**Product:** a battery-powered quadcopter that sprays crops.

**Who and why**
- Small growers and spray contractors with terraced, wet or narrow plots that a tractor can't enter. They now walk them with a knapsack sprayer.
- One person drives it out in a pick-up, marks the field on a tablet, and refills between flights.

**Work**
- Carries 5 litres (5 kg) of spray and empties a full tank in 8 minutes or less.
- Does so on one charge, with a fifth of the charge left.
- Draws no more than 1,750 W in hover with a full tank.
- Leaves no more than 0.3 litre unsprayed when leaning 15 degrees.
- Flies lanes by itself, comes back if the link is lost, and gives live video ahead, also at dusk.

**Size and handling**
- Travels within 700 x 700 mm and 600 mm high.
- Ready to fly, it stays within a 1.5 m square mat, rotors included.
- No more than 11 kg with battery and empty tank.
- Set-up, refilling and battery change by hand, without tools.
- Filler opening at least 30 mm.
- On the ground, 140 mm clear under the body and tank, for stubble.

**Loads and environment**
- A drifting touchdown puts 50 N sideways on one foot.
- Dust, rain, pesticide and rinsing; electronics to IP65.

**Must fit**
- 12-cell lithium chargers, 44.4 V nominal.
- Standard flat-fan tips with a 15 mm flange, under 11/16-16 UN caps.

**Business**
- 200 machines a year.
- Factory cost no more than 3,000 euros, with tooling spread over three years.
- We are a small farm-equipment maker with a general machine, sheet-metal and assembly shop. Local suppliers cover casting, forging, extrusion, plastics and rubber moulding, printing, coating, composites, springs and circuit boards.

The designer's answer:

**What the machine must lift and survive**

I budget 9.9 kg dry. With 5 kg of spray that is 14.9 kg, or 146 N: 36.5 N a rotor. For gusts I want about double, so each rotor gives 74 N at full thrust. Emptying the tank in 8 minutes needs 0.63 l/min.

**Design decisions**

1. **Rotors of 580 mm on a 1,100 mm diagonal.** Neighbours stand 778 mm apart, so the discs span 1,358 mm. Ideal hover power is 146^1.5/√(2 × 1.2 × 1.06) = 1.1 kW, or about 1.75 kW at an estimated 63% efficiency. Rotors of 460 mm would need 2.2 kW.

2. **Direct drive.** The 170 rpm/V motor gives 0.056 N m an ampere, so a 40 A limit gives 2.2 N m, enough for 74 N at 4,600 rpm. Hover takes 2.2 × 36.5/74 = 1.1 N m against 1.2 rated, so the motor's heat has to be tested. Sealed bearings come with the motor. Each blade pivots on a sleeve between a milled 7075 hub and strap, and folds by hand.

3. **Arms that drop.** Fixed arms would be over 778 mm wide. An arm swung sideways about the same joint would reach 357 mm, but the next joint is only 348 mm away. So the fold pin lies level, 14 mm below the tube's axis.
   - Thrust then shuts the joint: 74 N × 304 mm = 22.5 N m, or about 860 N on stop faces centred 26 mm above the pin.
   - The sprung latch holds only the arm's weight and landing shocks. The weight makes about 2 N m, or 54 N at the hook.
   - The fold stops at 75 degrees on a polyurethane buffer, with the guard ring about 11 mm off the floor. At 90 degrees it would strike the floor.

4. **Carbon tubes outside, aluminium stubs inside.** The 25 x 22 mm tube sees 19.3 N m at its key hole, about 36 MPa. The 38 mm stub sees 30 N m at its air slots, about 22 MPa. Two clamps 30 mm apart hold each stub, and the inner one takes 74 × 450/30 = 1,110 N. A 3 mm aluminium base plate and a 4 mm phenolic deck tie the clamps together. Phenolic insulates above the battery terminals.

5. **Motor controllers in the stubs.** If they lose 5%, that is about 90 W, too much for a sealed dome. The stubs carry the heat to the open air between dome and joint.

6. **Tank below, battery in a channel on top of it.** The 1.95 kg pack lies 46 mm behind centre, a 0.9 N m imbalance. Standing ahead of the tank, about 190 mm out, it would make 3.6 N m. It slides in from behind and two sprung catches hold it. The middle of the tank floor is a funnel of about 23 degrees, steeper than the 15 degree lean.

7. **A leg under each joint.** A touchdown of 50 N puts 16.9 N m on the leg's head, 337 mm up. That is about 280 N on each of two M4 bolts if they share evenly, and an estimated 460 N on the worst one; preload is 700 N. Bent aluminium lugs carry the tank and brace the legs. Their 9.5 mm holes let the M5 screws float 2.25 mm each way, as a rotationally moulded tank shrinks unevenly.

8. **Two nozzles under the rear rotors.** Two tips of 0.38 l/min at 2.76 bar give 0.76 l/min. That is 3.5 W of liquid power from a 40 W pump. Check valves stop drips.

9. **Camera and two 3 W lamps on a shelf ahead of the dome.** The lamps' heat passes through the pod's lid into the aluminium shelf.

**How 200 a year and 3,000 euros choose the processes**

- Moulded PA6-GF30: joint bodies, caps, arm sockets, legs, motor mounts and shells. Four of each per machine make 2,400 in three years, which can carry a mould. They need draft and even walls, and some need slides. Flanged steel sleeves spread the screw loads.
- Rotationally moulded HDPE: tank. Blow-mould tooling is too dear for 600. Neck and outlet are spin-welded on; inserts are melted into moulded pockets.
- Vacuum-formed ABS: dome, on a one-sided tool.
- Sintered PA12: dock, camera pod, liner and terminal guard, one of each, without tools.
- Laser-cut 5052: base plate, shelf, pod lid, battery tray, tank lugs.
- Milled: clamps, latches, hubs, straps, saddles. Turned: pins, sleeves, posts, nozzle stems, lug inserts, filler neck, outlet boss.
- Sawn tube: stubs. Routed laminate: deck and receiver plate.
- Moulded EPDM: feet and bungs. Moulded PP: filler cap, with its thread turned.
- Laser-cut foam, rubber and acrylic: seals, gaskets and the camera pod's front.
- Latch springs and the distribution board are made to order outside.

**Bought in**

Motors, controllers, blades, carbon tubes, 44.4 V 7 Ah pack, flight controller, satellite receiver, radio, camera, lamps, pump, flow meter, strainer, valves, tips, sealed plugs and the charging lead (not in the model yet).

**Leads and hoses across a folding joint**

- Four motors at 27 A take 108 A, behind a 120 A fuse. Two 8 AWG leads run from a floating battery plug to the distribution board.
- Three 2.5 mm² leads per motor run inside the arm, with slack for the fold. Their sealed plug lies in the open fork.
- A 10 mm hose feeds the pump through a strainer. 6 mm hoses run through the meter to the nozzles, with slack at the fold.

**Assembly and service**

1. Upper clamps go on the base plate. Stubs, with controllers and bungs, are clamped from below.
2. Fit distribution board, battery dock and tray, terminal guard, then the deck with its electronics.
3. Plug in and close the dome; fit shelf and camera.
4. Fit joints with legs, then plug in and pin the arms and fit their latches.
5. Bolt the equipped tank to the legs, run hoses, and test with water.
6. Fit propellers last, then the battery.

The dome's leads lie in loops, so once the shelf is off the dome can be lifted before they are unplugged. An arm comes off with one pin and one plug, and at the rear also a hose.

**Check against the brief**

- 5 litres: estimated 5.15 litres below the battery's channel; to be tested by filling.
- Emptying time: met, 6.6 of 8 minutes.
- One charge, a fifth left: 1.75 kW for 6.6 minutes uses 192 of 311 Wh, leaving 38% before pump, turns and transit. To be tested.
- Hover power of 1,750 W: missed by estimate. The rotors alone leave no margin, and electronics, lamps and pump come on top. Larger rotors, better blades or less mass are needed; to be tested.
- Residue at 15 degrees: estimated 0.25 of 0.3 litre in the tank; what hoses, strainer and pump keep must be added; to be tested.
- Lanes, return and video: equipment fitted; to be tested.
- Travel size: met, about 625 of 700 mm square with the blades laid along the arms, and 545 of 600 mm high.
- Mat: met, 1,358 of 1,500 mm.
- Dry mass: 9.9 kg by estimate; to be weighed.
- No tools: met for arms, blades, filler and battery.
- Filler: met, 34 mm against 30.
- Ground clearance: met, 157 mm under the outlet elbow against 140.
- Touchdown: bolts hold by calculation when new, 460 N against 700; the preload left after the nylon creeps has to be worked out; leg to be tested.
- IP65: gaskets, bungs, sealed plugs and a membrane vent serve it; to be tested.
- Pesticide: not shown; plastics and EPDM seals have to be soaked in the usual agents, and changed where they crack or swell.
- Charger: met in cells and voltage, 12 and 44.4 V; a charging lead to suit the pack's socket has still to be drawn, and cell balancing settled with the pack's maker.
- Tips: met, 15 mm flange under an 11/16-16 UN cap.
- Cost: not costed; due before release. Shared moulds, the rotational tank, the formed dome and printed single pieces serve it.

**Trade-offs I accept, and hazards still open**

- A full-tank hover lasts under 11 minutes.
- Four rotors leave no spare: if one fails, the craft falls. This stays open. The flight controller must be set to keep it inside a fence clear of people, its pilot included, and to stop the other three motors at once when one fails; neither setting is in the program yet, and the buyer has still to say if they are enough.
- Only its weight keeps an arm folded. An arm that is let go swings past its rest: a rear nozzle can tap its leg, and a front guard the floor. Arms are lowered by hand, and need a strap for the road, not yet drawn.
- The motors rely on coated windings, not seals.

design.py (build123d, millimetres) builds the pieces and their assembly, and ends with product, the parts list, where each made piece names the folder of its shop programs. Part 1 of 4:

FILE: design.py
"""Spraying quadcopter: four drop-folding arms, a 5 litre tank and two nozzles under the rear rotors."""

import math
from functools import cache

from build123d import *


# ---- Layout. The nose points to -y. Along an arm, x runs outward and z = 0 is the tube's axis.
ARM_Z = 365
ARM_ANGLES = (45, 135, 225, 315)  # rear right, rear left, front left, front right
MOTOR_R = 550
FOLD_R, FOLD_DROP, FOLD_RANGE = 246, 14, 75
PROP_ANGLES, BLADE_SET = (-49, 40, -42, 42), (0, 0, -6, 5, 0, -15, -3, 2)
DRAFT, CORE_DRAFT = 1, 0.6
M3_CLEAR, M4_CLEAR, LEAD_IN = 3.4, 4.5, 0.8
# Flanged steel sleeves spread the screws' load on the nylon clamps. They stop short, so that a clamp can close by its whole gap, and be tightened again.
# These screws get 0.3 N m and threadlocker: 500 N each, 14 MPa under a flange.
LIMITER_D, LIMITER_BORE, LIMITER_FLANGE_D, LIMITER_FLANGE_T, LIMITER_SINK_D, LIMITER_GRIP, SLEEVE_SHORT = 5, 3.2, 8.5, 0.8, 8.8, 0.05, 0.2
M4_INSERT_D, M4_INSERT_L, M4_WASHER_T = 5, 8, 0.8

# ---- Centre frame
PLATE_R, PLATE_T, PLATE_FRONT = 128, 3, -123
STUB_D, STUB_WALL, STUB_FROM, STUB_TO = 38, 2, 64, 227.5
STUB_SLOTS, STUB_SLOT_W, STUB_SLOT_AT, STUB_SLOT_L = (-6, 0, 6), 3, 156, 32
STUB_LIGHTS, STUB_LIGHT_D, STUB_LIGHT_ANGLE = (145, 153, 161, 169), 2, 45
CLAMP_AT, CLAMP_T, CLAMP_HALF, CLAMP_H, CLAMP_SCREW_Y, PLATE_SCREW_Y = (70, 100), 8, 34.5, 23, 23.5, 31
CLAMP_BACK_R, CLAMP_EAR, CLAMP_EAR_HALF, CLAMP_GAP = 22.5, 9, 27.5, 0.5
CLAMP_TAP, PLATE_TAP, KEY_HOLE = 9, 7.5, 3.1
SEAL_AT, SEAL_L, SEAL_D, NOTCH_D = 108, 10, 45, 43
NOTCH_AT = SEAL_AT + 0.3  # the slot and its tape end inside the seal
SLOT_HALF, SLOT_FROM, TAPE_T = 20, 61, 1.6
BUNG_D, BUNG_T, BUNG_PLUG_D, BUNG_PLUG_L = 41, 3.8, 34.6, 4
ESC_LEADS, LEAD_GRIP = ((3.6, -3.6, 9), (3.6, 3.6, 9), (2, 0, 14.5)), 0.2  # diameter, y, z
DECK_T, DECK_REACH, DECK_HALF, RECEIVER_PLATE_T = 4, 105, 35.5, 2
DECK_Z = CLAMP_H + DECK_T
MAIN_WAY, PUMP_WAY, WAY_D, BREATHER_AT, BREATHER_D = (0, -84.5), (-80, 0), 20, (80, 0), 12
DECK_WAYS, DECK_WAY_D, SIGNAL_WAY_R, SIGNAL_WAY_D = ((60, 0), (-62, 0), MAIN_WAY), 18, 52, 10
MAIN_LEADS = ((6.5, -3.6, 0.5), (6.5, 3.6, 0.5), (2.5, -2, -5.3), (2.5, 2, -5.3))  # diameter, x, y of plus, minus, lamp feed and battery data
PUMP_LEADS = ((4, 0, -3.5), (3, 0, 3.5))  # supply and signals
BOARD_R, BOARD_T, BOARD_LIFT, BOARD_HOLE_R, STANDOFF_FLATS, STANDOFF_STUD, STANDOFF_TAP = 48, 1.6, 6, 44, 5.5, 6, 4.5
XT60_PINS, XT30_PINS = (17, 7.2, 2.7), (26, 5, 1.9)  # radius, pitch, hole
XT60_PAIR, XT30_PAIR = (29, 15.5, 8), (23, 11, 5.2)  # socket and plug: length from the pins, width, height
TERMINALS, TERMINAL, TERMINAL_PINS, RING_LUG = ((-8, -33), (8, -33)), (10, 10, 7), (4, 2.54, 1.5), (20, 6.8, 2)  # pins a side, pitch, hole; reach, barrel, palm
GUARD_WALL, GUARD_ROOF, GUARD_PLAY, GUARD_PAST = 1.2, 1, 0.3, 3  # the terminals' guard, and its reach past the lugs
MAST_X, MAST_Y, MAST_H = 35, 22, 50
PAD_T = 2
CONTROLLER, RADIO, REGULATOR = (54, 72, 18), (46, 36, 15), (22, 40, 14)
RADIO_Y, REGULATOR_X = 68, 83
RECEIVER_D, RECEIVER_H = 54, 15
SIGNAL_PLUG, SIGNAL_DEPTH, COAX_PLUG_D, COAX_PLUG_L, COAX_Y, COAX_Z = (7, 4, 4), 4, 4, 6, 6, 7
CONTROLLER_PORTS = {"rear right": (18, 29), "rear left": (-18, 29), "front left": (-18, -29), "front right": (18, -29),
                    "receiver": (-6, 29), "radio": (6, 29), "battery": (0, -29), "supply": (21, -8), "pump": (-21, 4)}
RADIO_PORTS, REGULATOR_PORTS = {"camera": (-14, -10), "controller": (2, -10), "supply": (16, -10)}, {"lamps": (-2, -14), "controller": (-2, -6), "radio": (-2, 10)}
ESC_FROM, ESC_L, SNOUT_D, SNOUT_Z, PHASE_LEAD_D = 112, 68, 18, 2, 3.5
PHASE_PLUG, SMALL_PLUG = (15, 13, 13, 20), (9, 15, 5.5, 6)  # diameter and length of the plug and of its nose

# ---- Dome, shelf and camera
DOME_WALL, DOME_Z = 1.8, 1
DOME_SKIN = ((116.7, DOME_Z + DOME_WALL, 2), (116.3, 9.5, 2), (115, 11.5, 2), (112.8, 58, 42), (74, 67, 5), (50.5, 104, 8), (50, 112, 4), (26, 125, 90))
FAIRING_AT, FAIRING_SKIN = 37.5, ((79.2, -5), (76.2, 60.5, 35), (39, 68.5, 5), (10.5, 111))  # a swelling over each arm, turned about an axis of its own
RIM_R, EAR_AT, EAR_R, EAR_ANGLE, EAR_HOLE = 120, 123, 4.5, 27, 4.5
GASKET_T, GASKET_IN = 1.5, 112
WINDOW = ((-36, 88, 3), (36, 88, 3), (26, 109, 3), (-26, 109, 3))
LINER_Y, LINER_WALL, LINER_BACK, LINER_WAY_X, LINER_WAY_Z, LINER_WAY_D = -38, 2.5, 1.5, 19, 98, 8.2
AERIAL_X, AERIAL_Y, AERIAL_Z, AERIAL_L, AERIAL_BOSS_D, SMA_HOLE = 72.5, 30, 75, 106, 17, 6.5
SADDLE_AT, SADDLE_T, SADDLE_HALF, SADDLE_H, SADDLE_SKIRT = 130, 12, 25, 27, 4
POST_Y, POST_D, POST_H, POST_STUD, POST_TAP = 18, 5, 43, 7, 7
SHELF_T, SHELF_Z, SHELF_CUT_R = 2, SADDLE_H + POST_H, 78
SHELF = ((-75, -118, 5), (75, -118, 5), (117, -76, 5), (106, -57, 5), (-106, -57, 5), (-117, -76, 5))
POD_W, POD_H, POD_DEPTH, POD_WALL, POD_Y = 102, 34, 28, 2, -108
POD_Z = SHELF_Z + SHELF_T + POD_WALL + POD_H / 2
POD_SCREW_X, POD_SCREW_Y, POD_LID_SCREW, LID_FOOT, LID_WAY_X = 19, 12, (19, 10), (56, 24), -7
LAMP_X, LAMP_D, LENS_D, FASCIA, FASCIA_T = 34, 18, 19, (92, 25), 1.5
LAMP_WAY, LAMP_WAY_D, LAMP_BODY_D, THERMAL_GAP, THERMAL_PAD = (-38, -101), 12, 21, 1, (20, 1.2)
LAMP_L = POD_DEPTH - FASCIA_T - POD_WALL - THERMAL_GAP

# ---- Folding joint; x = 0 is the pin
PIN = (0, -FOLD_DROP)
PIN_D, PIN_THREAD_D, PIN_THREAD_L, PIN_RELIEF_D, PIN_HEAD_D, PIN_HEAD_H, PIN_FLATS = 6, 4, 7.5, 3.1, 12, 2, 10  # shank
BODY_FROM, BODY_R, SPLIT_GAP = -68, 22, 0.7
BOSS_X, BOSS_Y, BOSS_D, BOSS_H, CAP_SEAT = (-61, -33), 25, 11, 11, 5.5
FORK_BACK, FORK_WALL, FORK_HALF, FORK_GAP, FORK_TOP, FORK_BOTTOM, FORK_EYE_R = -18, 3.5, 23, 18.2, 29, -34, 8.5
FORK_DIMPLES = ((-13.5, -28.5, 3), (-7, -28.5, 4.5))  # x, z, diameter
STOP_X, STOP_FROM, SNOUT_WAY_D, HOOK_WAY_Z = -1, -4.5, SNOUT_D + 0.8, 22
SNOUT_TO = FOLD_R + FORK_BACK + FORK_WALL  # the motor's socket lies open in the fork
BUFFER, BUFFER_Z = (34, 10, 5), -30
LEG_SEAT_Z, LEG_EAR_W, LEG_EAR_T, LEG_EAR_HALF = -25, 11, 6, 20
# The leg's bolts get 0.55 N m and threadlocker: 700 N each, 15 MPa under a washer. A drifting touchdown pulls on one with 460 N at most.
LEG_BOLT_X, LEG_BOLT_Y, TENON, TENON_H, TENON_WALL, TENON_PLAY = (-58, -24), 15, (-52, -21.5, 6.8), 2.5, 1.4, 0.1  # the tenon's ends and half width
STUB_KEY, STUB_KEY_SEAT = (-23, -4.5), 24.5
NUT_SEAT = -6
CATCH, CATCH_D, CATCH_L, CATCH_RIB, CATCH_RIB_Z, HOOK_PLAY = (-8, 23), 4, 45, 10, 18.5, 0.25
LATCH_PIVOT, LATCH_PIN_D, LATCH_PIN_L, LATCH_HOLE, LATCH_T, LATCH_LIFT, LATCH_TAIL = (9, 23), 3, 16, 3.2, 9, 14, 17
SPRING_X, SPRING_D, SPRING_WIRE, SPRING_SEAT, SPRING_L, SPRING_FREE = 18, 5, 0.7, 14, 10.5, 12.5
TUBE_D, TUBE_BORE, TUBE_FROM, TUBE_PAST = 25, 22, 8, 13
SOCKET_R, SOCKET_TO, FLANGE_HALF, FLANGE_TO, KNUCKLE_R, KNUCKLE_HALF = 16, 57, 21, 3.5, 7, 17
RIB_HALF, CHANNEL_HALF, CHANNEL_Z, TUBE_KEY_X, TUBE_KEY_Z = 7.5, 4.8, 16.5, 43, 18.5
KEEL_HALF, KEEL_SCREWS, KEEL_Z, SLIT = 5.5, (27, 50), -18.5, 2
KEEL_EAR_R, KEEL_EAR_HALF, KEEL_SEAT = 5.8, 9.5, 6.5
WEB_FOOT = (-5.5, -10)  # where the sloping back of the web meets the knuckle
LOBE_GAPS, SOCKET_RINGS = ((-12.4, -7), (-2.5, 2.5), (7, 12.4)), ((50.5, 52.5), (54.5, 58))
BUSH_OD, BUSH_L, BUSH_FLANGE, BUSH_T = 8, 6, 12, 1

# ---- Leg; x = 0 lies under the fold pin, z = 0 on the floor
LEG_TOP, LEG_BOTTOM, LEG_HALF = ARM_Z + LEG_SEAT_Z, 3, 9.9
LEG_INNER, LEG_OUTER = (-16.5, -53.5), (-1.5, -20.5)  # at the bottom, at the top
LEG_BAYS, LEG_FLANGE, LEG_RIB, LEG_WEB = (33, 100, 158, 214, 270, 331), 2.6, 1.5, 2.6
POCKET_CORNER_R, POCKET_FLOOR_R, POCKET_RUN_OUT = 0.4, 1.3, 0.02
LEG_NOTCH_Z, LEG_NOTCH = 208, (3, 1)  # height and depth
GUSSET, GUSSET_HALF = ((-38, 210), (-38, 252), (-52, 249), (-64, 236), (-64, 218), (-61.5, 215.5), (-45, 215.5)), 6
GUSSET_FLOOR, GUSSET_WALL, GUSSET_RIBS = 224, 2, ((-55, (-58, 242.5)), (-49.5, (-50, 249.5)))  # each rib's x on the floor, and its top
LUG_BOLT_X, LUG_BOLT_Z = (-59, -48.5), 220
FOOT_H, FOOT_HALF, FOOT_HEEL, FOOT_TOE, FOOT_GRIP = 11, 15, -21, 16, 0.15
FOOT_BEAD, FOOT_BEAD_X, FOOT_BEAD_Z = 0.7, (-13, -5.5), 5

# ---- Motor, mount and propeller; x = 0 is the rotor's axis
RING_R, RING_X, RING_NOSE, RING_WALL, RING_Z = 51, 4, 53.5, 3, (8, 21)
MOUNT_FROM, MOUNT_TO, MOUNT_R, MOUNT_TOP, MOUNT_BOSS_D = -27, 32, 16, 18, 10
MOTOR_BOLTS = [(x, y) for x in (-18, 18) for y in (-16.5, 16.5)]
PHASE_X, PHASE_WAY_D, PILOT_D = 21, 15.5, 14
DRAIN_D, DRAIN_Z = 4, -5
PEG_X, PEG_D = -17, 4
SHELL_FLOOR, SHELL_SEAT, STEM_SCREW_Z = -17, -6.5, -13
BASE_D, BASE_T, BASE_RIBS, BASE_NOTCH_R, BASE_NOTCH_W = 60, 6, 12, 17, 14
STATOR_D, STATOR_BORE, STATOR_Z, STATOR_H, STATOR_SLOTS, WINDING = 62, 22, 30, 13, 24, 3
SHAFT_D, SHAFT_HEAD_D, SHAFT_HEAD_H = 8, 10, 2
BELL_D, CAN_BORE, CAN_Z, MAGNETS = 69, 66, (27, 47), 28
BELL_UNDER, BELL_TOP, BELL_SPIGOT, VENTS, VENT_R, VENT_Z, VENT_ANGLE = 49, 55, 2.5, 6, 27.5, 48, 50
HUB_T, HUB_R, HUB_SCREW_R, HUB_POST_D, HUB_GAP = 6.5, 13.5, 9, 7, 8.25
STRAP_T, STRAP_W, STRAP_SINK_D, STRAP_RISE, STRAP_RISE_L = 4, 12, 9, 1.5, 27
BLADE_WASHER_T, BLADE_PLAY, DISC_SEAT_D, DISC_SEAT = 0.5, 0.25, 13, 0.35
PIVOT_R, LUG_R, LUG_T, LUG_FLARE, SLEEVE_D, BLADE_FOLD = 22, 9, 7, 16, 6, 90
BLADE_Z = BELL_TOP + HUB_T + (HUB_GAP + BLADE_PLAY) / 2
# From the pivot: x, leading edge y and z, trailing edge y and z, thickness
BLADE = ((5, 9.5, 0, -9.5, 0, 6), (13, 13, 0.5, -14, -1.5, 5.8), (24, 18, 2.5, -27, -7.5, 5.4), (42, 20, 3, -34, -14, 5), (70, 19, 3, -35, -13, 4.4), (110, 16, 2.5, -32, -9, 3.6),
         (160, 12, 1.5, -28, -6, 2.9), (210, 8, 1.5, -24, -4, 2.2), (248, 5, 1.5, -20, -2, 1.7), (268, 1, 1.5, -13, 0, 1.2))

# ---- Nozzle; z = 0 is the stem's top
STEM_TOP_D, STEM_D, STEM_CONE, STEM_L, STEM_THREAD_L, STEM_PITCH = 26, 17.46, 26, 45, 10, 1.588  # 11/16-16 UN, for tips with a flange of 15
STEM_FLAT, STEM_FLAT_FROM, INLET_Z, STEM_BORE, VALVE_D, VALVE_L = 9, 6.5, -17, 4, 10, 22
STEM_TAP, STEM_DRILL, STEM_PIN_X, STEM_PIN_D, STEM_PIN_L, STEM_PIN_DEPTH = 9, 10.5, 8.5, 3, 10, 6
NOZZLE_CAP_ANGLES = (-35, 5)

# ---- Tank; z = 0 is its underside
TANK_Z, TANK_WALL, TANK_ROUND = 229, 3, 16
TANK_X, TANK_Y, TANK_BACK, TANK_CORNER, TANK_H = 140, 145, 180, 36, 114
CHANNEL_FLOOR, CHANNEL_X, CHANNEL_LEAN, CHANNEL_ROUND = 64, 57, 20, 5
HORN_SIDE, HORN_END = (116, 27), (112, 30)  # where each slope reaches the top, and its lean
LEDGES, LEDGE_ROUND = ((55, 78, 94), (57, 58, 102)), 6  # two steps on each side of the channel: x, half length, top
COLUMN_R, COLUMN_Y, PROW_ANGLE, PROW_BLEND, NECK_Y, NECK_Z, NECK_LEAN = 30, -136, 40, 30, -139, 87, 27
NECK_D, NECK_PITCH, NECK_FOOT_D, NECK_BORE, NECK_HOLE, NECK_H, NECK_THREAD_L = 48, 3, 44, 34, 38, 26, 15
CAP_D, CAP_H, CAP_ROOF, CAP_GASKET_T, CAP_SQUEEZE, CAP_RELIEF, CAP_VENT_D = 53, 26, 3, 2, 0.3, 5, 3.5
SUMP_Y, SUMP_DEPTH, SUMP_R, OUTLET_D, OUTLET_H, OUTLET_HOLE, OUTLET_TURN = -25, 36, (102, 19), 28, 10, 19, 212
G14_D, G14_PITCH = 13.16, 1.337  # G1/4
TANK_LUG_T, TANK_LUG_ENDS, TANK_LUG_WEB, TANK_LUG_EDGE = 2.5, (-130, -42.5), (12, 14), (30, 22)  # the web's depth and the flange's edge at each end
TANK_LUG_X, TANK_LUG_Y, TANK_LUG_HOLE, TANK_WASHER_T = (-122, -98), 20, 9.5, 2  # two screws, as a lug braces its leg
LUG_SIDES = (1, -1, -1, 1)  # each lug lies behind its gusset
TANK_INSERT, LUG_INSERT = ((2, 0), (2, 7)), ((8, 0), (8, 1.5), (4, 1.5), (4, 11))  # half sections of the inserts' blind pockets
INSERT_SHORT, INSERT_GRIP = 1, 0.08  # the room left in a pocket, and a shank's interference under its knurl
PUMP_Y, PUMP_AXIS, PUMP_FEET = 92, -26, [(x, y) for x in (-27, 27) for y in (20, 46)]
METER_AT, METER_AXIS, METER_FEET, TEE_AT, TEE_LUG, TEE_AXIS = (104, 40), -36, ((-11, 17), (11, -17)), (48, 125), 21, -58
PUMP_HOLE, PUMP_FOOT_T, PUMP_WASHER = 5, 3, (9, 3.2, 0.8)  # pump and meter are ordered with wide holes, which take up 2 of the tank's shrinkage
PUMP_PORT, STRAINER_X, STRAINER_L, METER_PLUG = (-44, 42), -60, 42, (21, 30, -14)
ELBOW_H, ELBOW_REACH, INLET_L = 16.5, 27, 19
LEAD_CLIP_AT, LEAD_CLIP_D, LEAD_CLIP_T, LEAD_CLIP_ARM, PUMP_PLUG_L = (-100, 40), 12, 1.2, 14, 56

# ---- Battery
# The case takes 1.23 litres for 311 Wh and 1.95 kg: about 255 Wh a litre, and 1.6 g/cm3.
BATTERY, BATTERY_FRONT, BATTERY_TOP, BATTERY_NOSE = (96, 240, 44), -74, -24, 3
BATTERY_SPINE = ((39, 0), (26, 9.5), (26, 16, 4))  # half section of the ridge that runs between the clamps
PLUG_X, PLUG_Z, PLUG_D, PLUG_L, PLUG_THREAD, PLUG_NOSE = 17, 2, 20, 14, 16, (12, 8)  # lamp plug and service cap
MAIN_Z, MAIN_BODY, MAIN_NOSE, MAIN_FLANGE = -28, (33, 16, 16), (32, 14, 14), (62, 14, 2)  # the main plug: width, height and length
MAIN_PINS, MAIN_DATA = (9, 6), (2.5, 1.5)  # offset and diameter of its power and data contacts
FLOAT_X, FLOAT_SEAT, FLOAT_HOLE, FLOAT_BOSS_D, SHOULDER = 24, -11, 8, 12, (5, 6)  # it rides in two grommets on shoulder screws, and gives 0.75 each way
DOCK_DEPTH, DOCK_WALL, DOCK_CHEEK, DOCK_HEAD, DOCK_SCREWS = 22, 4, 15, (29, 15), (-36, -9)  # depth, wall
GUIDE_X, GUIDE_Z, GUIDE_D, GUIDE_L = 39, -22, 10, 24
PAWL_AT, PAWL_BARB, PAWL_TAB, PAWL_HEEL, PAWL_H, PAWL_T, PAWL_OUT, PAWL_PRESS = (BATTERY[1] - 50, -32), 36, 72, 5, 9, 4, 2.3, 4.5  # the battery's own catches: y and z of the pivot, sizes from it
TRAY_T, TRAY_HALF, TRAY_FROM, TRAY_TO, TRAY_LIP, TRAY_HANGER, TRAY_FLANGE = 2, 48.5, BATTERY_FRONT - DOCK_DEPTH + 5, BATTERY_FRONT + BATTERY[1] + 2, 24, 25, 65
TRAY_EAR, LIP_TO, FLARE, FLARE_FROM, RAMP = (BATTERY_FRONT - 2, 43), TRAY_TO - 11, (20, 14), 5, (15, 14)  # the ears' end and height; angle and length of flare and ramp
TRAY_Z = BATTERY_TOP - BATTERY[2] - TRAY_T
TRAY_SCREWS = [(x, y) for x in (-59, 59) for y in (-18, 18)]
TRAY_SLOTS, TRAY_SLOT = range(-50, 130, 28), (66, 12)
TRAY_WINDOW, TRAY_WINDOW_AT = (11.3, PAWL_H + 2), (BATTERY_FRONT + PAWL_AT[0] + PAWL_BARB - 5.35, TRAY_T + BATTERY[2] + PAWL_AT[1])

UP, DOWN = (Align.CENTER, Align.CENTER, Align.MIN), (Align.CENTER, Align.CENTER, Align.MAX)
CUT = Mode.SUBTRACT


# ======================================================================== Sketch helpers
def polar(radius, angle, about=(0, 0)):
    return about[0] + radius * math.cos(math.radians(angle)), about[1] + radius * math.sin(math.radians(angle))


def turned(point, angle):
    return polar(point[1], angle + 90, polar(point[0], angle))


def tan(angle):
    return math.tan(math.radians(angle))


def area(points):
    return sum(a[0] * b[1] - b[0] * a[1] for a, b in zip(points, [*points[1:], points[0]])) / 2


def outline(points):
    """A face through corners (x, y) or (x, y, radius)."""
    points = list(points) if area(points) > 0 else list(points)[::-1]
    with BuildSketch(mode=Mode.PRIVATE) as sketch:
        Polygon(*[p[:2] for p in points], align=None)
        for p in points:
            if len(p) > 2 and p[2] > 0:
                fillet(sketch.vertices().sort_by_distance((*p[:2], 0))[0], p[2])
    return sketch.sketch


def inset(points, by):
    """The corners of an anticlockwise outline whose sides move inward, all alike or each by its own amount."""
    by, moved = by if isinstance(by, (list, tuple)) else [by] * len(points), []
    for k, p in enumerate(points):
        a, b = (Vector(p[:2]) - Vector(points[k - 1][:2])).normalized(), (Vector(points[(k + 1) % len(points)][:2]) - Vector(p[:2])).normalized()
        turn = a.cross(b).Z
        corner = Vector(p[:2]) + (b * by[k - 1] - a * by[k]) / turn
        moved.append((corner.X, corner.Y, *([p[2] - by[k] * math.copysign(1, turn)] if len(p) > 2 else [])))
    return moved


def box_corners(x0, x1, y0, y1, radius=0):
    return [(x0, y0, radius), (x1, y0, radius), (x1, y1, radius), (x0, y1, radius)]


def disc(at, radius):
    with BuildSketch(mode=Mode.PRIVATE) as sketch:
        with Locations(at):
            Circle(radius)
    return sketch.sketch


def link(a, ra, b, rb):
    """Two circles and their common tangents."""
    way = math.degrees(math.atan2(b[1] - a[1], b[0] - a[0]))
    spread = math.degrees(math.acos((ra - rb) / math.dist(a, b)))
    with BuildSketch(mode=Mode.PRIVATE) as sketch:
        with BuildLine():
            Line(polar(ra, way - spread, a), polar(rb, way - spread, b))
            ThreePointArc(polar(rb, way - spread, b), polar(rb, way, b), polar(rb, way + spread, b))
            Line(polar(rb, way + spread, b), polar(ra, way + spread, a))
            ThreePointArc(polar(ra, way + spread, a), polar(ra, way + 180, a), polar(ra, way - spread, a))
        make_face()
    return sketch.sketch


def flank(sketch, half, draft=DRAFT):
    """A side view (x, z) drawn out to both sides of the parting y = 0, with draft."""
    with BuildPart(mode=Mode.PRIVATE) as part:
        extrude(Plane.XZ * sketch, half, both=True, taper=draft)
    return part.part


def lathe(points):
    """A half section (r, z) turned about z."""
    with BuildPart(mode=Mode.PRIVATE) as part:
        revolve(Plane.XZ * outline(points), Axis.Z)
    return part.part


def rod_x(d, x0, x1, y=0, z=0, draft=0):
    """A round along x; with draft it widens toward x1."""
    with BuildPart(mode=Mode.PRIVATE) as part:
        with Locations(Location((x0, y, z), (0, 90, 0))):
            Cone(d / 2, d / 2 + (x1 - x0) * tan(draft), x1 - x0, align=UP) if draft else Cylinder(d / 2, x1 - x0, align=UP)
    return part.part


def rod_y(d, at, y0=-60, y1=60):
    """A round along y through (x, z)."""
    with BuildPart(mode=Mode.PRIVATE) as part:
        with Locations(Location((at[0], y0, at[1]), (-90, 0, 0))):
            Cylinder(d / 2, y1 - y0, align=UP)
    return part.part


def rod_z(d, z0, z1, at=(0, 0)):
    with BuildPart(mode=Mode.PRIVATE) as part:
        with Locations((*at, z0)):
            Cylinder(d / 2, z1 - z0, align=UP)
    return part.part


def tapped_y(at, y, depth):
    """A blind M3 hole that starts at y and runs along y, up or down by the depth's sign; the drill goes 2 deeper."""
    return rod_y(3, at, *sorted((y, y + depth))) + rod_y(2.5, at, *sorted((y, y + depth + math.copysign(2, depth))))


def ring(outside, inside, height):
    with BuildPart(mode=Mode.PRIVATE) as part:
        Cylinder(outside / 2, height, align=UP)
        Hole(inside / 2)
    return part.part


def bent_end(angle, length, t):
    """The section of a strip's end that leaves x = 0 along x, lies between y = 0 and t, and is bent toward +y with an inner radius of t."""
    outer, inner = (2 * t * tan(angle / 2), 0), (t * tan(angle / 2), t)
    return [(-t, 0, 0), (*outer, 2 * t), (*polar(length + outer[0], angle, outer), 0), (*polar(length + inner[0], angle, inner), 0), (*inner, t), (-t, t, 0)]


def limiter(length):
    """A flanged sleeve for an M3 screw; z = 0 is the face of its flange that bears on the nylon."""
    r, bore, flange = (LIMITER_D + LIMITER_GRIP) / 2, LIMITER_BORE / 2, LIMITER_FLANGE_D / 2
    return lathe([(bore, -LIMITER_FLANGE_T), (flange, -LIMITER_FLANGE_T), (flange, 0), (r, 0), (r, length - 0.3), (r - 0.3, length), (bore, length)])


CLAMP_SCREWS = [turned((x, y), a) for a in ARM_ANGLES for x in CLAMP_AT for y in (-CLAMP_SCREW_Y, CLAMP_SCREW_Y)]
PLATE_SCREWS = [turned((x, y), a) for a in ARM_ANGLES for x in CLAMP_AT for y in (-PLATE_SCREW_Y, PLATE_SCREW_Y)]
DECK_SCREWS = [*PLATE_SCREWS, *[polar(CLAMP_AT[1], a) for a in ARM_ANGLES]]  # the last four reach into the stubs and key them
DOME_SCREWS = [polar(EAR_AT, a + side * EAR_ANGLE) for a in (0, 90, 180, 270) for side in (-1, 1)]
BOARD_SCREWS = [polar(BOARD_HOLE_R, a + 22.5) for a in (0, 90, 180, 270)]
MASTS = [(x, y) for x in (-MAST_X, MAST_X) for y in (-MAST_Y, MAST_Y)]
POSTS = [turned((SADDLE_AT, y), a) for a in ARM_ANGLES[2:] for y in (-POST_Y, POST_Y)]
POD_SCREWS = [(x, POD_Y + POD_SCREW_Y) for x in (-POD_SCREW_X, POD_SCREW_X)]
AERIALS = [(x, AERIAL_Y) for x in (-AERIAL_X, AERIAL_X)]
CAP_BOSSES = [(x, y) for x in BOSS_X for y in (-BOSS_Y, BOSS_Y)]
LEG_BOLTS = [(x, y) for x in LEG_BOLT_X for y in (-LEG_BOLT_Y, LEG_BOLT_Y)]
LUG_BOLTS = [(x, LUG_BOLT_Z) for x in LUG_BOLT_X]
HUB_SCREWS = [polar(HUB_SCREW_R, a) for a in (0, 180, 90, 270)]
PIVOTS = [(PIVOT_R, 0), (-PIVOT_R, 0)]
PUMP_SCREWS = [*[(x, y + PUMP_Y) for x, y in PUMP_FEET], *[(x + METER_AT[0], y + METER_AT[1]) for x, y in METER_FEET]]
TEE_SCREW = (TEE_AT[0], TEE_AT[1] + TEE_LUG)
TANK_SCREWS = [*PUMP_SCREWS, TEE_SCREW, LEAD_CLIP_AT]
LUG_SCREWS = [turned((FOLD_R + x, side * TANK_LUG_Y), a) for a, side in zip(ARM_ANGLES, LUG_SIDES) for x in TANK_LUG_X]


# ======================================================================== Centre frame
def make_base_plate():
    with BuildPart() as plate:
        with BuildSketch():
            Circle(PLATE_R)
            add(outline(box_corners(-PLATE_R, PLATE_R, -PLATE_R, PLATE_FRONT)), mode=CUT)  # room for the filler cap to come off
            half = ((SLOT_FROM, SLOT_HALF, 1), (NOTCH_AT, SLOT_HALF), (NOTCH_AT, NOTCH_D / 2), (SADDLE_AT - SADDLE_T / 2 - 2, NOTCH_D / 2),
                    (SADDLE_AT - SADDLE_T / 2 - 2, SADDLE_HALF + 2), (PLATE_R + 5, SADDLE_HALF + 2))
            with PolarLocations(0, 4, ARM_ANGLES[0]):
                add(outline([*half, *[(p[0], -p[1], *p[2:]) for p in half[::-1]]]), mode=CUT)
            with Locations(MAIN_WAY, PUMP_WAY):
                Circle(WAY_D / 2, mode=CUT)
            with Locations(BREATHER_AT):
                Circle(BREATHER_D / 2 + 0.1, mode=CUT)
        extrude(amount=PLATE_T)
        with Locations(*CLAMP_SCREWS, *PLATE_SCREWS):
            Hole(M3_CLEAR / 2)
        with Locations(*DOME_SCREWS, *BOARD_SCREWS, *TRAY_SCREWS):
            Hole(3 / 2)
    return plate.part


def make_deck():
    with BuildPart() as deck:
        with BuildSketch():
            add(outline([(*turned((DECK_REACH, y), a), 4) for a in ARM_ANGLES for y in (-DECK_HALF, DECK_HALF)]))
            with Locations(*DECK_WAYS):
                Circle(DECK_WAY_D / 2, mode=CUT)
            with PolarLocations(SIGNAL_WAY_R, 4, ARM_ANGLES[0]):
                Circle(SIGNAL_WAY_D / 2, mode=CUT)
        extrude(amount=DECK_T)
        with Locations(*DECK_SCREWS, *MASTS):
            Hole(M3_CLEAR / 2)
    return deck.part


def make_receiver_plate():
    with BuildPart() as plate:
        with BuildSketch():
            RectangleRounded(2 * MAST_X + 12, 2 * MAST_Y + 12, 6)
        extrude(amount=RECEIVER_PLATE_T)
        with Locations(*MASTS):
            Hole(M3_CLEAR / 2)
    return plate.part


def make_upper_clamp():
    """Screwed between base plate and deck."""
    with BuildPart() as clamp:
        with BuildSketch():
            add(outline([(-CLAMP_HALF, 0), (CLAMP_HALF, 0), (CLAMP_HALF, CLAMP_H, 1.5), (-CLAMP_HALF, CLAMP_H, 1.5)]))
            Circle(STUB_D / 2, mode=CUT)
        extrude(amount=CLAMP_T)
        for side in (-1, 1):
            for x, y, depth in ((CLAMP_SCREW_Y, 0, CLAMP_TAP), (PLATE_SCREW_Y, 0, PLATE_TAP), (PLATE_SCREW_Y, CLAMP_H, -PLATE_TAP)):
                add(tapped_y((side * x, CLAMP_T / 2), y, depth), mode=CUT)
        add(rod_y(3, (0, CLAMP_T / 2), 0), mode=CUT)
    return clamp.part


def make_lower_clamp():
    """Its ears stand clear of the base plate, so that its screws squeeze the stub."""
    top = -PLATE_T - CLAMP_GAP
    with BuildPart() as clamp:
        with BuildSketch() as face:
            Circle(CLAMP_BACK_R)
            add(outline(box_corners(-CLAMP_EAR_HALF, CLAMP_EAR_HALF, top - CLAMP_EAR, 0, 1)))
            fillet(face.vertices().group_by(Axis.Y)[0].sort_by(Axis.X)[1:3], 3.5)
            add(outline(box_corners(-40, 40, top, 40)), mode=CUT)
            Circle(STUB_D / 2, mode=CUT)
        extrude(amount=CLAMP_T)
        for x in (-CLAMP_SCREW_Y, CLAMP_SCREW_Y):
            add(rod_y(M3_CLEAR, (x, CLAMP_T / 2)), mode=CUT)
    return clamp.part


def stub_lights():
    """Where each status light's hole starts, and the way it runs."""
    ways = [Vector(0, *polar(1, 90 + side * STUB_LIGHT_ANGLE)) for side in (-1, 1)]
    return [(Vector(x - STUB_FROM, 0, 0) + way * STUB_D / 2, -way) for x in STUB_LIGHTS for way in ways]


def make_stub():
    """Houses and cools a motor controller."""
    with BuildPart() as stub:
        add(rod_x(STUB_D, 0, STUB_TO - STUB_FROM))
        add(rod_x(STUB_D - 2 * STUB_WALL, 0, STUB_TO - STUB_FROM), mode=CUT)
        with BuildSketch():
            with Locations(*[(STUB_SLOT_AT - STUB_FROM, y) for y in STUB_SLOTS]):
                SlotOverall(STUB_SLOT_L, STUB_SLOT_W)
        extrude(amount=STUB_D, mode=CUT)
        for at, way in stub_lights():
            with Locations(Plane(at, z_dir=way)):
                Cylinder(STUB_LIGHT_D / 2, 3 * STUB_WALL, mode=CUT)
        add(rod_z(M3_CLEAR, 0, STUB_D, (SADDLE_AT - STUB_FROM, 0)), mode=CUT)
        add(rod_z(KEY_HOLE, 0, STUB_D, (CLAMP_AT[1] - STUB_FROM, 0)), mode=CUT)
        add(rod_y(M3_CLEAR, (FOLD_R + STUB_KEY[0] - STUB_FROM, STUB_KEY[1])), mode=CUT)
    return stub.part


def make_stub_seal():
    """An arch that fills the dome's notch over a stub."""
    with BuildPart() as seal:
        add(ring(SEAL_D, STUB_D, SEAL_L))
        split(bisect_by=Plane.XZ.offset(PLATE_T), keep=Keep.BOTTOM)
    return seal.part


def make_stub_bung():
    """Shuts a stub's inner end and the end of the plate's slot, and grips the controller's leads."""
    with BuildPart() as bung:
        r = BUNG_PLUG_D / 2
        add(lathe([(0, -BUNG_T), (BUNG_D / 2, -BUNG_T), (BUNG_D / 2, 0), (r, 0), (r, BUNG_PLUG_L - 1), (r - 0.8, BUNG_PLUG_L), (0, BUNG_PLUG_L)]))
        for d, x, y in ESC_LEADS:  # the slits through which the leads are laid in are left out
            with Locations((x, y)):
                Hole((d - LEAD_GRIP) / 2)
    return bung.part


def make_distribution_board():
    with BuildPart() as board:
        with BuildSketch():
            RegularPolygon(BOARD_R, 8, major_radius=False, rotation=22.5)
        extrude(amount=BOARD_T)
        with Locations(*BOARD_SCREWS):
            Hole(3.2 / 2)
        for (radius, pitch, d), angles in ((XT60_PINS, ARM_ANGLES), (XT30_PINS, (0, 180))):
            with Locations(*[turned((radius, side * pitch / 2), a) for a in angles for side in (-1, 1)]):
                Hole(d / 2)
        count, pitch, d = TERMINAL_PINS
        with Locations(*TERMINALS), GridLocations(pitch, pitch, count, count):
            Hole(d / 2)
    return board.part


def make_terminal_guard():
    """Stands on the board over both main terminals, and is shut in by the deck; z = 0 is the board's top, y = 0 the terminals' axis.
    Each pole has a cell of its own, which keys on the terminal, roofs the lug and keeps its barrel from turning"""
    (reach, barrel, _), x, top = RING_LUG, TERMINALS[1][0], CLAMP_H - BOARD_LIFT - BOARD_T - GUARD_PLAY
    block, way, end = TERMINAL[0] / 2 + GUARD_PLAY, barrel / 2 + 2 * GUARD_PLAY, -reach - GUARD_PAST
    with BuildPart() as guard:
        extrude(outline(box_corners(-x - block - GUARD_WALL, x + block + GUARD_WALL, -block - GUARD_WALL, block + GUARD_WALL, 1.5)), top)
        extrude(Plane.XY.offset(TERMINAL[2] - 3) * outline(box_corners(-x - way - GUARD_WALL, x + way + GUARD_WALL, end, 0, 0.5)), top - TERMINAL[2] + 3)
        with BuildSketch():
            for side in (-1, 1):
                add(outline(box_corners(side * x - block, side * x + block, -block, block)))
                add(outline(box_corners(side * x - way, side * x + way, end - 1, 0)))
            add(outline(box_corners(way + GUARD_WALL - x, x - way - GUARD_WALL, end + GUARD_WALL, -block - GUARD_WALL)))
        extrude(amount=top - GUARD_ROOF, mode=CUT)
        for side in (-1, 1):  # leads in over the terminals
            extrude(Plane.XY.offset(0.4) * outline(box_corners(side * x - block, side * x + block, -block, block)), -0.4, taper=-45, mode=CUT)
    return guard.part


# ======================================================================== Dome, shelf and camera
@cache
def dome_form(wall):
    """The dome's outside, or with its wall the room under it."""
    top, rim = DOME_SKIN[-1][1], DOME_SKIN[0][1]
    points = [(0, -10), (PLATE_R + 20, -10), (PLATE_R + 20, rim), *DOME_SKIN, (0, top)]
    with BuildPart(mode=Mode.PRIVATE) as pad:
        with BuildSketch(Plane.XY.offset(AERIAL_Z - wall)):
            with Locations((math.hypot(AERIAL_X, AERIAL_Y) - 10, 0)):
                SlotCenterToCenter(20, AERIAL_BOSS_D - 1.5 * wall)
        extrude(amount=-12, taper=-15)
        fillet(pad.faces().sort_by(Axis.Z)[-1].edges(), 3 - 0.75 * wall)
    fairing = lathe(inset([(0, FAIRING_SKIN[0][1]), *FAIRING_SKIN, (0, FAIRING_SKIN[-1][1])], [0, *[wall] * len(FAIRING_SKIN), 0]))
    with BuildPart(mode=Mode.PRIVATE) as form:
        add(lathe(inset(points, [0, 0, *[wall] * (len(DOME_SKIN) + 1), 0])))
        for a in ARM_ANGLES:
            add(Rot(0, 0, a) * Pos(FAIRING_AT, 0, 0) * Rot(0, 0, 180) * fairing)
        for x, y in AERIALS:
            add(pad.part.rotate(Axis.Z, math.degrees(math.atan2(y, x))))
    return form.part


def dome_rim():
    with BuildSketch(mode=Mode.PRIVATE) as rim:
        Circle(RIM_R)
        with Locations(*DOME_SCREWS):
            Circle(EAR_R)
        fillet([v for v in rim.vertices() if abs(Vector(v).length - RIM_R) < 0.01 and abs(v.Y) > 1], 6.5)  # room for the long cutter
    return rim.sketch


def make_dome():
    with BuildPart() as dome:
        extrude(dome_rim(), 140)
        add(dome_form(0), mode=Mode.INTERSECT)
        add(dome_form(DOME_WALL), mode=CUT)
        with PolarLocations(0, 4, ARM_ANGLES[0]):
            add(rod_x(NOTCH_D, 100, 140), mode=CUT)
        extrude(Plane.XZ * outline(WINDOW), 100, mode=CUT)
        with Locations(*DOME_SCREWS):
            Hole(EAR_HOLE / 2)
        with Locations(*AERIALS):
            Hole(SMA_HOLE / 2)
    return dome.part


def make_dome_gasket():
    """Self-adhesive; it runs inside the dome's screws, whose spacers set its squeeze."""
    with BuildPart() as gasket:
        with BuildSketch():
            Circle(RIM_R - 0.2)
            Circle(GASKET_IN, mode=CUT)
            apex = SEAL_D / math.sqrt(2)
            Polygon((apex, 0), (apex + 150, -150), (apex + 150, 150), align=None, mode=Mode.INTERSECT)
        extrude(amount=GASKET_T)
    return gasket.part


def make_turret_liner():
    """Closes the recess behind the camera."""
    with BuildPart() as liner:
        extrude(Plane.XZ.offset(-LINER_Y - LINER_BACK) * outline(inset(WINDOW, -LINER_WALL)), 40)
        add(dome_form(DOME_WALL + 0.1), mode=Mode.INTERSECT)
        extrude(Plane.XZ.offset(-LINER_Y) * outline(inset(WINDOW, 0.3)), 40, mode=CUT)
        add(rod_y(LINER_WAY_D, (LINER_WAY_X, LINER_WAY_Z)), mode=CUT)
    return liner.part


def make_saddle():
    with BuildPart() as saddle:
        with BuildSketch():
            add(outline([(-SADDLE_HALF, -SADDLE_SKIRT, 4), (SADDLE_HALF, -SADDLE_SKIRT, 4), (SADDLE_HALF, SADDLE_H, 1), (-SADDLE_HALF, SADDLE_H, 1)]))
            with Locations((0, -STUB_D / 2)):
                SlotCenterToCenter(STUB_D, STUB_D, rotation=90, mode=CUT)
        extrude(amount=SADDLE_T)
        add(rod_y(M3_CLEAR, (0, SADDLE_T / 2), 0), mode=CUT)
        for x in (-POST_Y, POST_Y):
            add(tapped_y((x, SADDLE_T / 2), SADDLE_H, -POST_STUD - 2), mode=CUT)
    return saddle.part


def make_post():
    r, neck = POST_D / 2, 1.1
    with BuildPart() as post:
        add(lathe([(0, -POST_STUD), (neck, -POST_STUD), (1.5, 0.4 - POST_STUD), (1.5, -1), (neck, -1), (neck, 0), (r, 0), (r, POST_H), (0, POST_H)]))
        with Locations((0, 0, POST_H)):
            Hole(3 / 2, POST_TAP)
            Hole(2.5 / 2, POST_TAP + 2)
    return post.part


def make_shelf():
    with BuildPart() as shelf:
        with BuildSketch():
            add(outline(SHELF))
            Circle(SHELF_CUT_R, mode=CUT)
            with Locations(*POSTS, *POD_SCREWS):
                Circle(M3_CLEAR / 2, mode=CUT)
            with Locations(LAMP_WAY):
                Circle(LAMP_WAY_D / 2, mode=CUT)
        extrude(amount=SHELF_T)
    return shelf.part


def pod_face():
    with BuildSketch(mode=Mode.PRIVATE) as face:
        SlotOverall(POD_W, POD_H)
        add(outline([(-30, POD_H / 2 - 1), (30, POD_H / 2 - 1), (20, POD_H / 2 + 6, 3), (-20, POD_H / 2 + 6, 3)]))
    return face.sketch


def make_camera_pod():
    """Its face lies on y = 0 and looks to -y."""
    lid_screws = [(side * POD_LID_SCREW[0], side * POD_LID_SCREW[1]) for side in (-1, 1)]
    with BuildPart() as pod:
        extrude(Plane.XZ * pod_face(), -POD_DEPTH)
        chamfer(pod.faces().sort_by(Axis.Y)[0].edges(), 1.2)
        with BuildSketch(Plane.XZ):
            SlotOverall(FASCIA[0] + 0.6, FASCIA[1] + 0.6)
        extrude(amount=-FASCIA_T, mode=CUT)
        with BuildSketch(Plane.XZ.offset(-POD_DEPTH)):
            SlotOverall(POD_W - 2 * POD_WALL, POD_H - 2 * POD_WALL)
            add(outline([(-24, POD_H / 2 - 3), (24, POD_H / 2 - 3), (17, POD_H / 2 + 4), (-17, POD_H / 2 + 4)]))
        extrude(amount=POD_DEPTH - FASCIA_T - POD_WALL, mode=CUT)
        for at in lid_screws:
            add(rod_y(6.5, at, FASCIA_T + 1, POD_DEPTH))
            add(rod_y(1.8, at, POD_DEPTH - 8), mode=CUT)
        for x in (-POD_SCREW_X, POD_SCREW_X):
            add(rod_z(8, -POD_H / 2, -POD_H / 2 + 11.5, (x, POD_SCREW_Y)))
            add(rod_z(2.3, -POD_H, -POD_H / 2 + 10, (x, POD_SCREW_Y)), mode=CUT)
        extrude(Plane.XY.offset(POD_WALL - POD_H / 2) * outline(box_corners(-LID_FOOT[0] / 2 - 0.3, LID_FOOT[0] / 2 + 0.3, POD_DEPTH - POD_WALL, POD_DEPTH)), -POD_WALL, mode=CUT)  # room for the lid's bend
        for x, d in ((-LAMP_X, LAMP_D), (0, LENS_D), (LAMP_X, LAMP_D)):
            add(rod_y(d + 0.4, (x, 0), -1, FASCIA_T + POD_WALL), mode=CUT)
        add(rod_z(7, -POD_H, -POD_H / 2 + 5, (LAMP_WAY[0], LAMP_WAY[1] - POD_Y)), mode=CUT)
    return pod.part


def pod_lid_face():
    """The lid down to where its bend begins."""
    with BuildSketch(mode=Mode.PRIVATE) as face:
        add(pod_face())
        add(outline(box_corners(-POD_W, POD_W, -POD_H, POD_WALL - POD_H / 2)), mode=CUT)
        with Locations(*[(side * POD_LID_SCREW[0], side * POD_LID_SCREW[1]) for side in (-1, 1)]):
            Circle(2.5 / 2, mode=CUT)
        with Locations((LID_WAY_X, LINER_WAY_Z - POD_Z)):
            Circle(LAMP_WAY_D / 2, mode=CUT)
    return face.sketch


def make_pod_lid():
    """Takes the lamps' heat, and passes it to the shelf by its foot, on which the pod is screwed down."""
    t, top = POD_WALL, -POD_H / 2
    with BuildPart() as lid:
        extrude(pod_lid_face(), t)
        extrude(Plane.YZ * outline([(top + 1.5 * t, 0), (top + 1.5 * t, t), (top, t, t), (top, LID_FOOT[1]), (top - t, LID_FOOT[1]), (top - t, 0, 2 * t)]), LID_FOOT[0] / 2, both=True)
        for x in (-POD_SCREW_X, POD_SCREW_X):
            add(rod_y(M3_CLEAR, (x, POD_DEPTH + t - POD_SCREW_Y)), mode=CUT)
    return lid.part


def make_fascia():
    with BuildPart() as fascia:
        with BuildSketch():
            SlotOverall(*FASCIA)
            Circle(LENS_D / 2 + 0.2, mode=CUT)
            with Locations((-LAMP_X, 0), (LAMP_X, 0)):
                Circle(LAMP_D / 2 + 0.2, mode=CUT)
        extrude(amount=FASCIA_T)
    return fascia.part


# ======================================================================== Folding joint
def tenon_corners():
    """The tenon that locates a leg under the joint body."""
    return box_corners(*TENON[:2], -TENON[2], TENON[2], 2)

@cache
def joint_body_form():
    """The joint body between its two mould halves, before the slides hollow it."""
    with BuildPart(mode=Mode.PRIVATE) as form:
        add(rod_x(2 * BODY_R, BODY_FROM - 1, FORK_BACK + 1))
        add(flank(outline(box_corners(BODY_FROM, FORK_BACK + 2, -30, 30)), 30), mode=Mode.INTERSECT)
        for x in BOSS_X:
            boss = flank(outline(box_corners(x - BOSS_D / 2 - 0.5, x + BOSS_D / 2 + 0.5, -BOSS_H - 0.5, 2)), BOSS_Y + BOSS_D / 2)
            add(boss.fillet(BOSS_D / 2 - 0.5, [e for e in boss.edges().filter_by(Axis.Z) if abs(e.center().Y) > BOSS_Y]))
        add(flank(disc(STUB_KEY, 3.6), STUB_KEY_SEAT))
        add(flank(outline(box_corners(LEG_BOLT_X[0], FORK_BACK + 1, LEG_SEAT_Z - 0.5, -12)), LEG_HALF))
        for x, reach in zip(LEG_BOLT_X, (0, 2)):  # the blocks over the leg's ears; the outer one runs into the fork
            add(flank(outline(box_corners(x - LEG_EAR_W / 2, x + LEG_EAR_W / 2 + reach, LEG_SEAT_Z - 0.5, -8.5)), LEG_EAR_HALF))
        add(flank(outline([(FORK_BACK, FORK_BOTTOM - 1, 4), (-3, FORK_BOTTOM - 1, 4), (0, -FOLD_DROP), (0, FORK_TOP), (FORK_BACK, FORK_TOP, 5)]), FORK_HALF))
        add(flank(outline(box_corners(FORK_BACK + 0.2, STOP_X, FORK_BOTTOM - 1, BUFFER_Z)), 3.5))  # a pad for the gate
        add(flank(disc(PIN, FORK_EYE_R), FORK_HALF + 0.5))
        panel = outline([(FORK_BACK + 3.5, -9, 1), (-10.5, -9, 1), (-7, 4, 25), (-5.5, CATCH[1] - 4.5, 1.5), (FORK_BACK + 3.5, CATCH[1] - 4.5, 7)])
        for side in (-1, 1):
            for recess in (panel, *[disc((x, z), d / 2) for x, z, d in FORK_DIMPLES]):
                extrude(Plane.XZ.offset(side * (FORK_HALF - 1.5)) * recess, side * 1.6, mode=CUT)
    return form.part


@cache
def joint_body_slides():
    """The cradle from above, the leg's seat and the nuts' seats from below, and the fork from outside."""
    far = 50
    with BuildPart(mode=Mode.PRIVATE) as cradle:
        add(rod_x(STUB_D, BODY_FROM - 5, 0))
        extrude(Plane.XZ * outline(box_corners(BODY_FROM - 5, 0, -SPLIT_GAP, far)), 33, both=True)
        split(bisect_by=Plane((FORK_BACK - 0.1, 0, 0), z_dir=(1, 0, -tan(CORE_DRAFT))), keep=Keep.BOTTOM)
        for at in CAP_BOSSES:
            add(rod_z(LIMITER_D, NUT_SEAT, 0, at))
    with BuildPart(mode=Mode.PRIVATE) as pocket:
        mortise = outline(inset(tenon_corners(), -TENON_PLAY))
        extrude(Plane.XY.offset(LEG_SEAT_Z) * outline(box_corners(LEG_BOLT_X[0] - LEG_EAR_W / 2 - 1, FORK_BACK - 0.3, -LEG_EAR_HALF - 1, LEG_EAR_HALF + 1)), -far)
        extrude(Plane.XY.offset(LEG_SEAT_Z) * mortise, TENON_H + 0.5, taper=CORE_DRAFT)
        with BuildSketch(Plane.XY.offset(LEG_SEAT_Z)):
            with Locations(*LEG_BOLTS):
                Circle(M4_INSERT_D / 2)
        extrude(amount=M4_INSERT_L + INSERT_SHORT)
        for x in LEG_BOLT_X:  # cores out the blocks between the inserts
            for side in (-1, 1):
                extrude(Plane.XY.offset(LEG_SEAT_Z) * outline(box_corners(x - 2.5, x + 2.5, *sorted((side * 8.1, side * 10.5)))), 5, taper=CORE_DRAFT)
        extrude(Plane.XY.offset(LEG_SEAT_Z) * outline(box_corners(LEG_BOLT_X[0] - 2, LEG_BOLT_X[0] + 2, -9, 9)), TENON_H, taper=CORE_DRAFT)
        with BuildSketch(Plane.XY.offset(NUT_SEAT)):
            with Locations(*CAP_BOSSES):
                Circle(LIMITER_SINK_D / 2)
        extrude(amount=-far, taper=-CORE_DRAFT)
    with BuildPart(mode=Mode.PRIVATE) as fork:
        with BuildSketch(Plane.YZ.offset(FORK_BACK + FORK_WALL)):
            add(outline(box_corners(-FORK_GAP + 0.15, FORK_GAP - 0.15, -45, FORK_TOP - 3.5)))
            add(outline(box_corners(-CATCH_RIB, CATCH_RIB, CATCH_RIB_Z, FORK_TOP)), mode=CUT)  # leaves a rib under the catch pin on each side of the hook
            add(outline(box_corners(-CHANNEL_HALF, CHANNEL_HALF, 0, 40)))
        extrude(amount=far, taper=-CORE_DRAFT)
        extrude(Plane.YZ.offset(STOP_X) * outline(box_corners(-30, 30, STOP_FROM, 42)), far)
        mouth = [(FORK_EYE_R - 2, FORK_GAP), (FORK_EYE_R + 0.5, FORK_GAP + 1.2), (far, FORK_GAP + 1.5)]
        extrude(Plane.XY.offset(-FOLD_DROP) * outline([*mouth, *[(x, -y) for x, y in mouth[::-1]]]), FORK_EYE_R, both=True)  # the cheeks' lead-in
        extrude(Plane.YZ.offset(FORK_BACK - 0.5) * outline(box_corners(-CHANNEL_HALF + 0.05, CHANNEL_HALF - 0.05, HOOK_WAY_Z, 39.9)), FORK_WALL + 1, taper=-CORE_DRAFT)
        for side in (-1, 1):  # cores out the wall in front of the leg's block
            extrude(Plane.YZ.offset(FORK_BACK + 0.5) * outline([(side * y, z, 1) for y, z in ((5, LEG_SEAT_Z + 1), (16.5, LEG_SEAT_Z + 1), (16.5, -14), (5, -21))]), FORK_WALL, taper=-CORE_DRAFT)
        add(rod_x(SNOUT_WAY_D, FORK_BACK - 0.5, 0, z=SNOUT_Z, draft=DRAFT))
    return {"+Z": cradle.part, "-Z": pocket.part, "+X": fork.part}


def make_joint_body():
    with BuildPart() as body:
        add(joint_body_form())
        for slide in joint_body_slides().values():
            add(slide, mode=CUT)
        add(rod_y(PIN_D, PIN), mode=CUT)
        add(rod_y(CATCH_D, CATCH), mode=CUT)
        add(rod_y(3, STUB_KEY), mode=CUT)
    return body.part


def make_joint_cap():
    to, boss_top = FORK_BACK - 1.5, 8
    with BuildPart() as cap:
        add(rod_x(2 * BODY_R, BODY_FROM - 1, to + 1))
        extrude(Plane.YZ.offset(BODY_FROM - 1) * outline([(-6, 15), (6, 15), (4.5, BODY_R + 1.5, 1), (-4.5, BODY_R + 1.5, 1)]), to - BODY_FROM + 2)
        extrude(Plane.XY.offset(SPLIT_GAP) * outline(box_corners(BODY_FROM, to, -30, 30)), 30, taper=DRAFT, mode=Mode.INTERSECT)
        with BuildSketch(Plane.XY.offset(SPLIT_GAP)):
            with Locations(*[(x, 0) for x in BOSS_X]):
                SlotCenterToCenter(2 * BOSS_Y, BOSS_D, rotation=90)
        extrude(amount=boss_top - SPLIT_GAP, taper=DRAFT)
        add(rod_x(STUB_D, BODY_FROM - 1, 0), mode=CUT)
        for at in CAP_BOSSES:
            add(rod_z(LIMITER_D, 0, 30, at), mode=CUT)
            extrude(Plane.XY.offset(CAP_SEAT) * disc(at, LIMITER_SINK_D / 2), 30, taper=-CORE_DRAFT, mode=CUT)
    return cap.part


def make_cap_sleeve():
    """For the joint cap's screws and the arm socket's."""
    return limiter(CAP_SEAT - SPLIT_GAP - SLEEVE_SHORT)


@cache
def socket_form():
    """The arm socket between its two mould halves, before the slides hollow it."""
    # The lobe is drawn about the pin as it lies at the end of the fold, with its flat face pressed into the buffer and its flank running into the knuckle without a neck.
    face, top, bottom = FORK_BACK + FORK_WALL + BUFFER[2] - 0.3, BUFFER_Z + FOLD_DROP + BUFFER[1] / 2, BUFFER_Z + FOLD_DROP - BUFFER[1] / 2
    folded = ((0.2 - KNUCKLE_R, 1, 0), (face, top + 0.5, 1.5), (face, bottom, 2), (-2.5, bottom + 0.5, 4), (1.5, -11, 0), (4, -4, 0))
    lobe = outline([(*(Vector(PIN) + Vector(turned((x, z), FOLD_RANGE))).to_tuple()[:2], r) for x, z, r in folded])
    web = outline([WEB_FOOT, (STOP_X - 0.5, STOP_FROM), (STOP_X - 0.5, 0), (FLANGE_TO - 0.2, 0), (FLANGE_TO - 0.2, -FOLD_DROP), (WEB_FOOT[0], -FOLD_DROP)])
    with BuildPart(mode=Mode.PRIVATE) as form:
        for ends in SOCKET_RINGS:
            add(rod_x(2 * SOCKET_R + 1.2, *ends))
        split(bisect_by=Plane.XY.offset(2 - SOCKET_R), keep=Keep.TOP)  # the rings stop short of the keel's screw
        add(rod_x(2 * SOCKET_R, 1, SOCKET_TO + 1))
        add(flank(outline(box_corners(STOP_X - 1, FLANGE_TO, STOP_FROM + 1, FORK_TOP)), FLANGE_HALF))
        add(flank(web, KNUCKLE_HALF - 0.5))
        add(flank(disc(PIN, KNUCKLE_R), KNUCKLE_HALF))
        add(flank(lobe, KNUCKLE_HALF))
        add(flank(outline([(2, 10), (TUBE_KEY_X + 4, 10), (TUBE_KEY_X + 4, CHANNEL_Z + 0.3), (TUBE_KEY_X - 4, CHANNEL_Z + 1), (FLANGE_TO + 1, FORK_TOP + 0.5), (2, FORK_TOP + 0.5)]), RIB_HALF))
        add(flank(outline(box_corners(TUBE_KEY_X - 4.8, TUBE_KEY_X + 3.8, 13, TUBE_KEY_Z + 0.3)), CHANNEL_HALF - 0.5))
        a, b = KEEL_SCREWS
        low = KEEL_Z - KEEL_EAR_R
        add(flank(outline([(a - 9, -10), (a - KEEL_EAR_R + 1, KEEL_Z - 2), (b, KEEL_Z - 2), (b, -10)]), KEEL_HALF))
        for x0, x1, corner in ((a - KEEL_EAR_R, a + KEEL_EAR_R, 4), (b - KEEL_EAR_R, SOCKET_TO + 0.5, 0)):
            add(flank(outline([(x0, -10), (x0, low, 4), (x1, low, corner), (x1, -10)]), KEEL_EAR_HALF))
        for side in (-1, 1):
            extrude(Plane.XZ * disc(PIN, BUSH_OD / 2 - 0.35), side * (KNUCKLE_HALF + 1), taper=-CORE_DRAFT, mode=CUT)
            extrude(Plane.XZ.offset(side * (KNUCKLE_HALF - LEAD_IN)) * disc(PIN, BUSH_OD / 2 - 0.35), side * 1, taper=-45, mode=CUT)
            for x in KEEL_SCREWS:
                extrude(Plane.XZ.offset(side * KEEL_SEAT) * disc((x, KEEL_Z), LIMITER_SINK_D / 2), side * SOCKET_R, taper=-CORE_DRAFT, mode=CUT)
    return form.part


@cache
def socket_slides():
    """The tube's bore, the stop face, the latch's channel and the slit."""
    far = 40
    with BuildPart(mode=Mode.PRIVATE) as bore:
        add(rod_x(TUBE_BORE, STOP_X - 2, TUBE_FROM + 1, draft=DRAFT))
        extrude(Plane.XZ * outline([(STOP_X - 2, -6), (TUBE_FROM + 1, -6.2), (TUBE_FROM + 1, -20), (STOP_X - 2, -20)]), 20, both=True, mode=CUT)
        add(rod_x(TUBE_D - 0.98, TUBE_FROM, SOCKET_TO + 1, draft=0.55))
        add(rod_x(TUBE_D - 0.4, SOCKET_TO - LEAD_IN, SOCKET_TO + 0.1, draft=45))
        extrude(Plane.YZ.offset(SOCKET_TO) * outline(box_corners(-25, 25, -28, 25)), far)
    with BuildPart(mode=Mode.PRIVATE) as stop:
        extrude(Plane.YZ.offset(STOP_X) * outline(box_corners(-26, 26, STOP_FROM, 34)), -far)
    with BuildPart(mode=Mode.PRIVATE) as channel:
        extrude(Plane.XY.offset(CHANNEL_Z) * outline(box_corners(STOP_X - 1, TUBE_KEY_X + 6, -CHANNEL_HALF, CHANNEL_HALF)), far, taper=-CORE_DRAFT)
        extrude(Plane.XY.offset(CHANNEL_Z) * outline(box_corners(TUBE_KEY_X - 4.5, TUBE_KEY_X + 8, -RIB_HALF, RIB_HALF)), TUBE_KEY_Z - CHANNEL_Z, taper=DRAFT, mode=CUT)
        add(rod_z(SPRING_D + 0.5, SPRING_SEAT, CHANNEL_Z, (SPRING_X, 0)))
        add(rod_z(2.2, TUBE_D / 2 + 0.5, TUBE_KEY_Z, (TUBE_KEY_X, 0)))  # cores the key's hole
        add(stop.part, mode=CUT)
    with BuildPart(mode=Mode.PRIVATE) as slit:
        for gap in LOBE_GAPS:
            extrude(Plane.XY.offset(-FOLD_DROP - 1) * outline(box_corners(-10, KEEL_SCREWS[0] - 8, *gap)), -far, taper=-CORE_DRAFT)
        add(flank(disc(PIN, KNUCKLE_R - 0.3), KNUCKLE_HALF, 0), mode=CUT)
        add(rod_x(2 * SOCKET_R + 0.2, 1, SOCKET_TO), mode=CUT)
        extrude(Plane.XY.offset(-10) * outline(box_corners(KEEL_SCREWS[0] - 10, SOCKET_TO + 2, -SLIT / 2, SLIT / 2)), -far - 5, taper=-CORE_DRAFT)
        add(bore.part, mode=CUT)
    return {"+X": bore.part, "-X": stop.part, "+Z": channel.part, "-Z": slit.part}
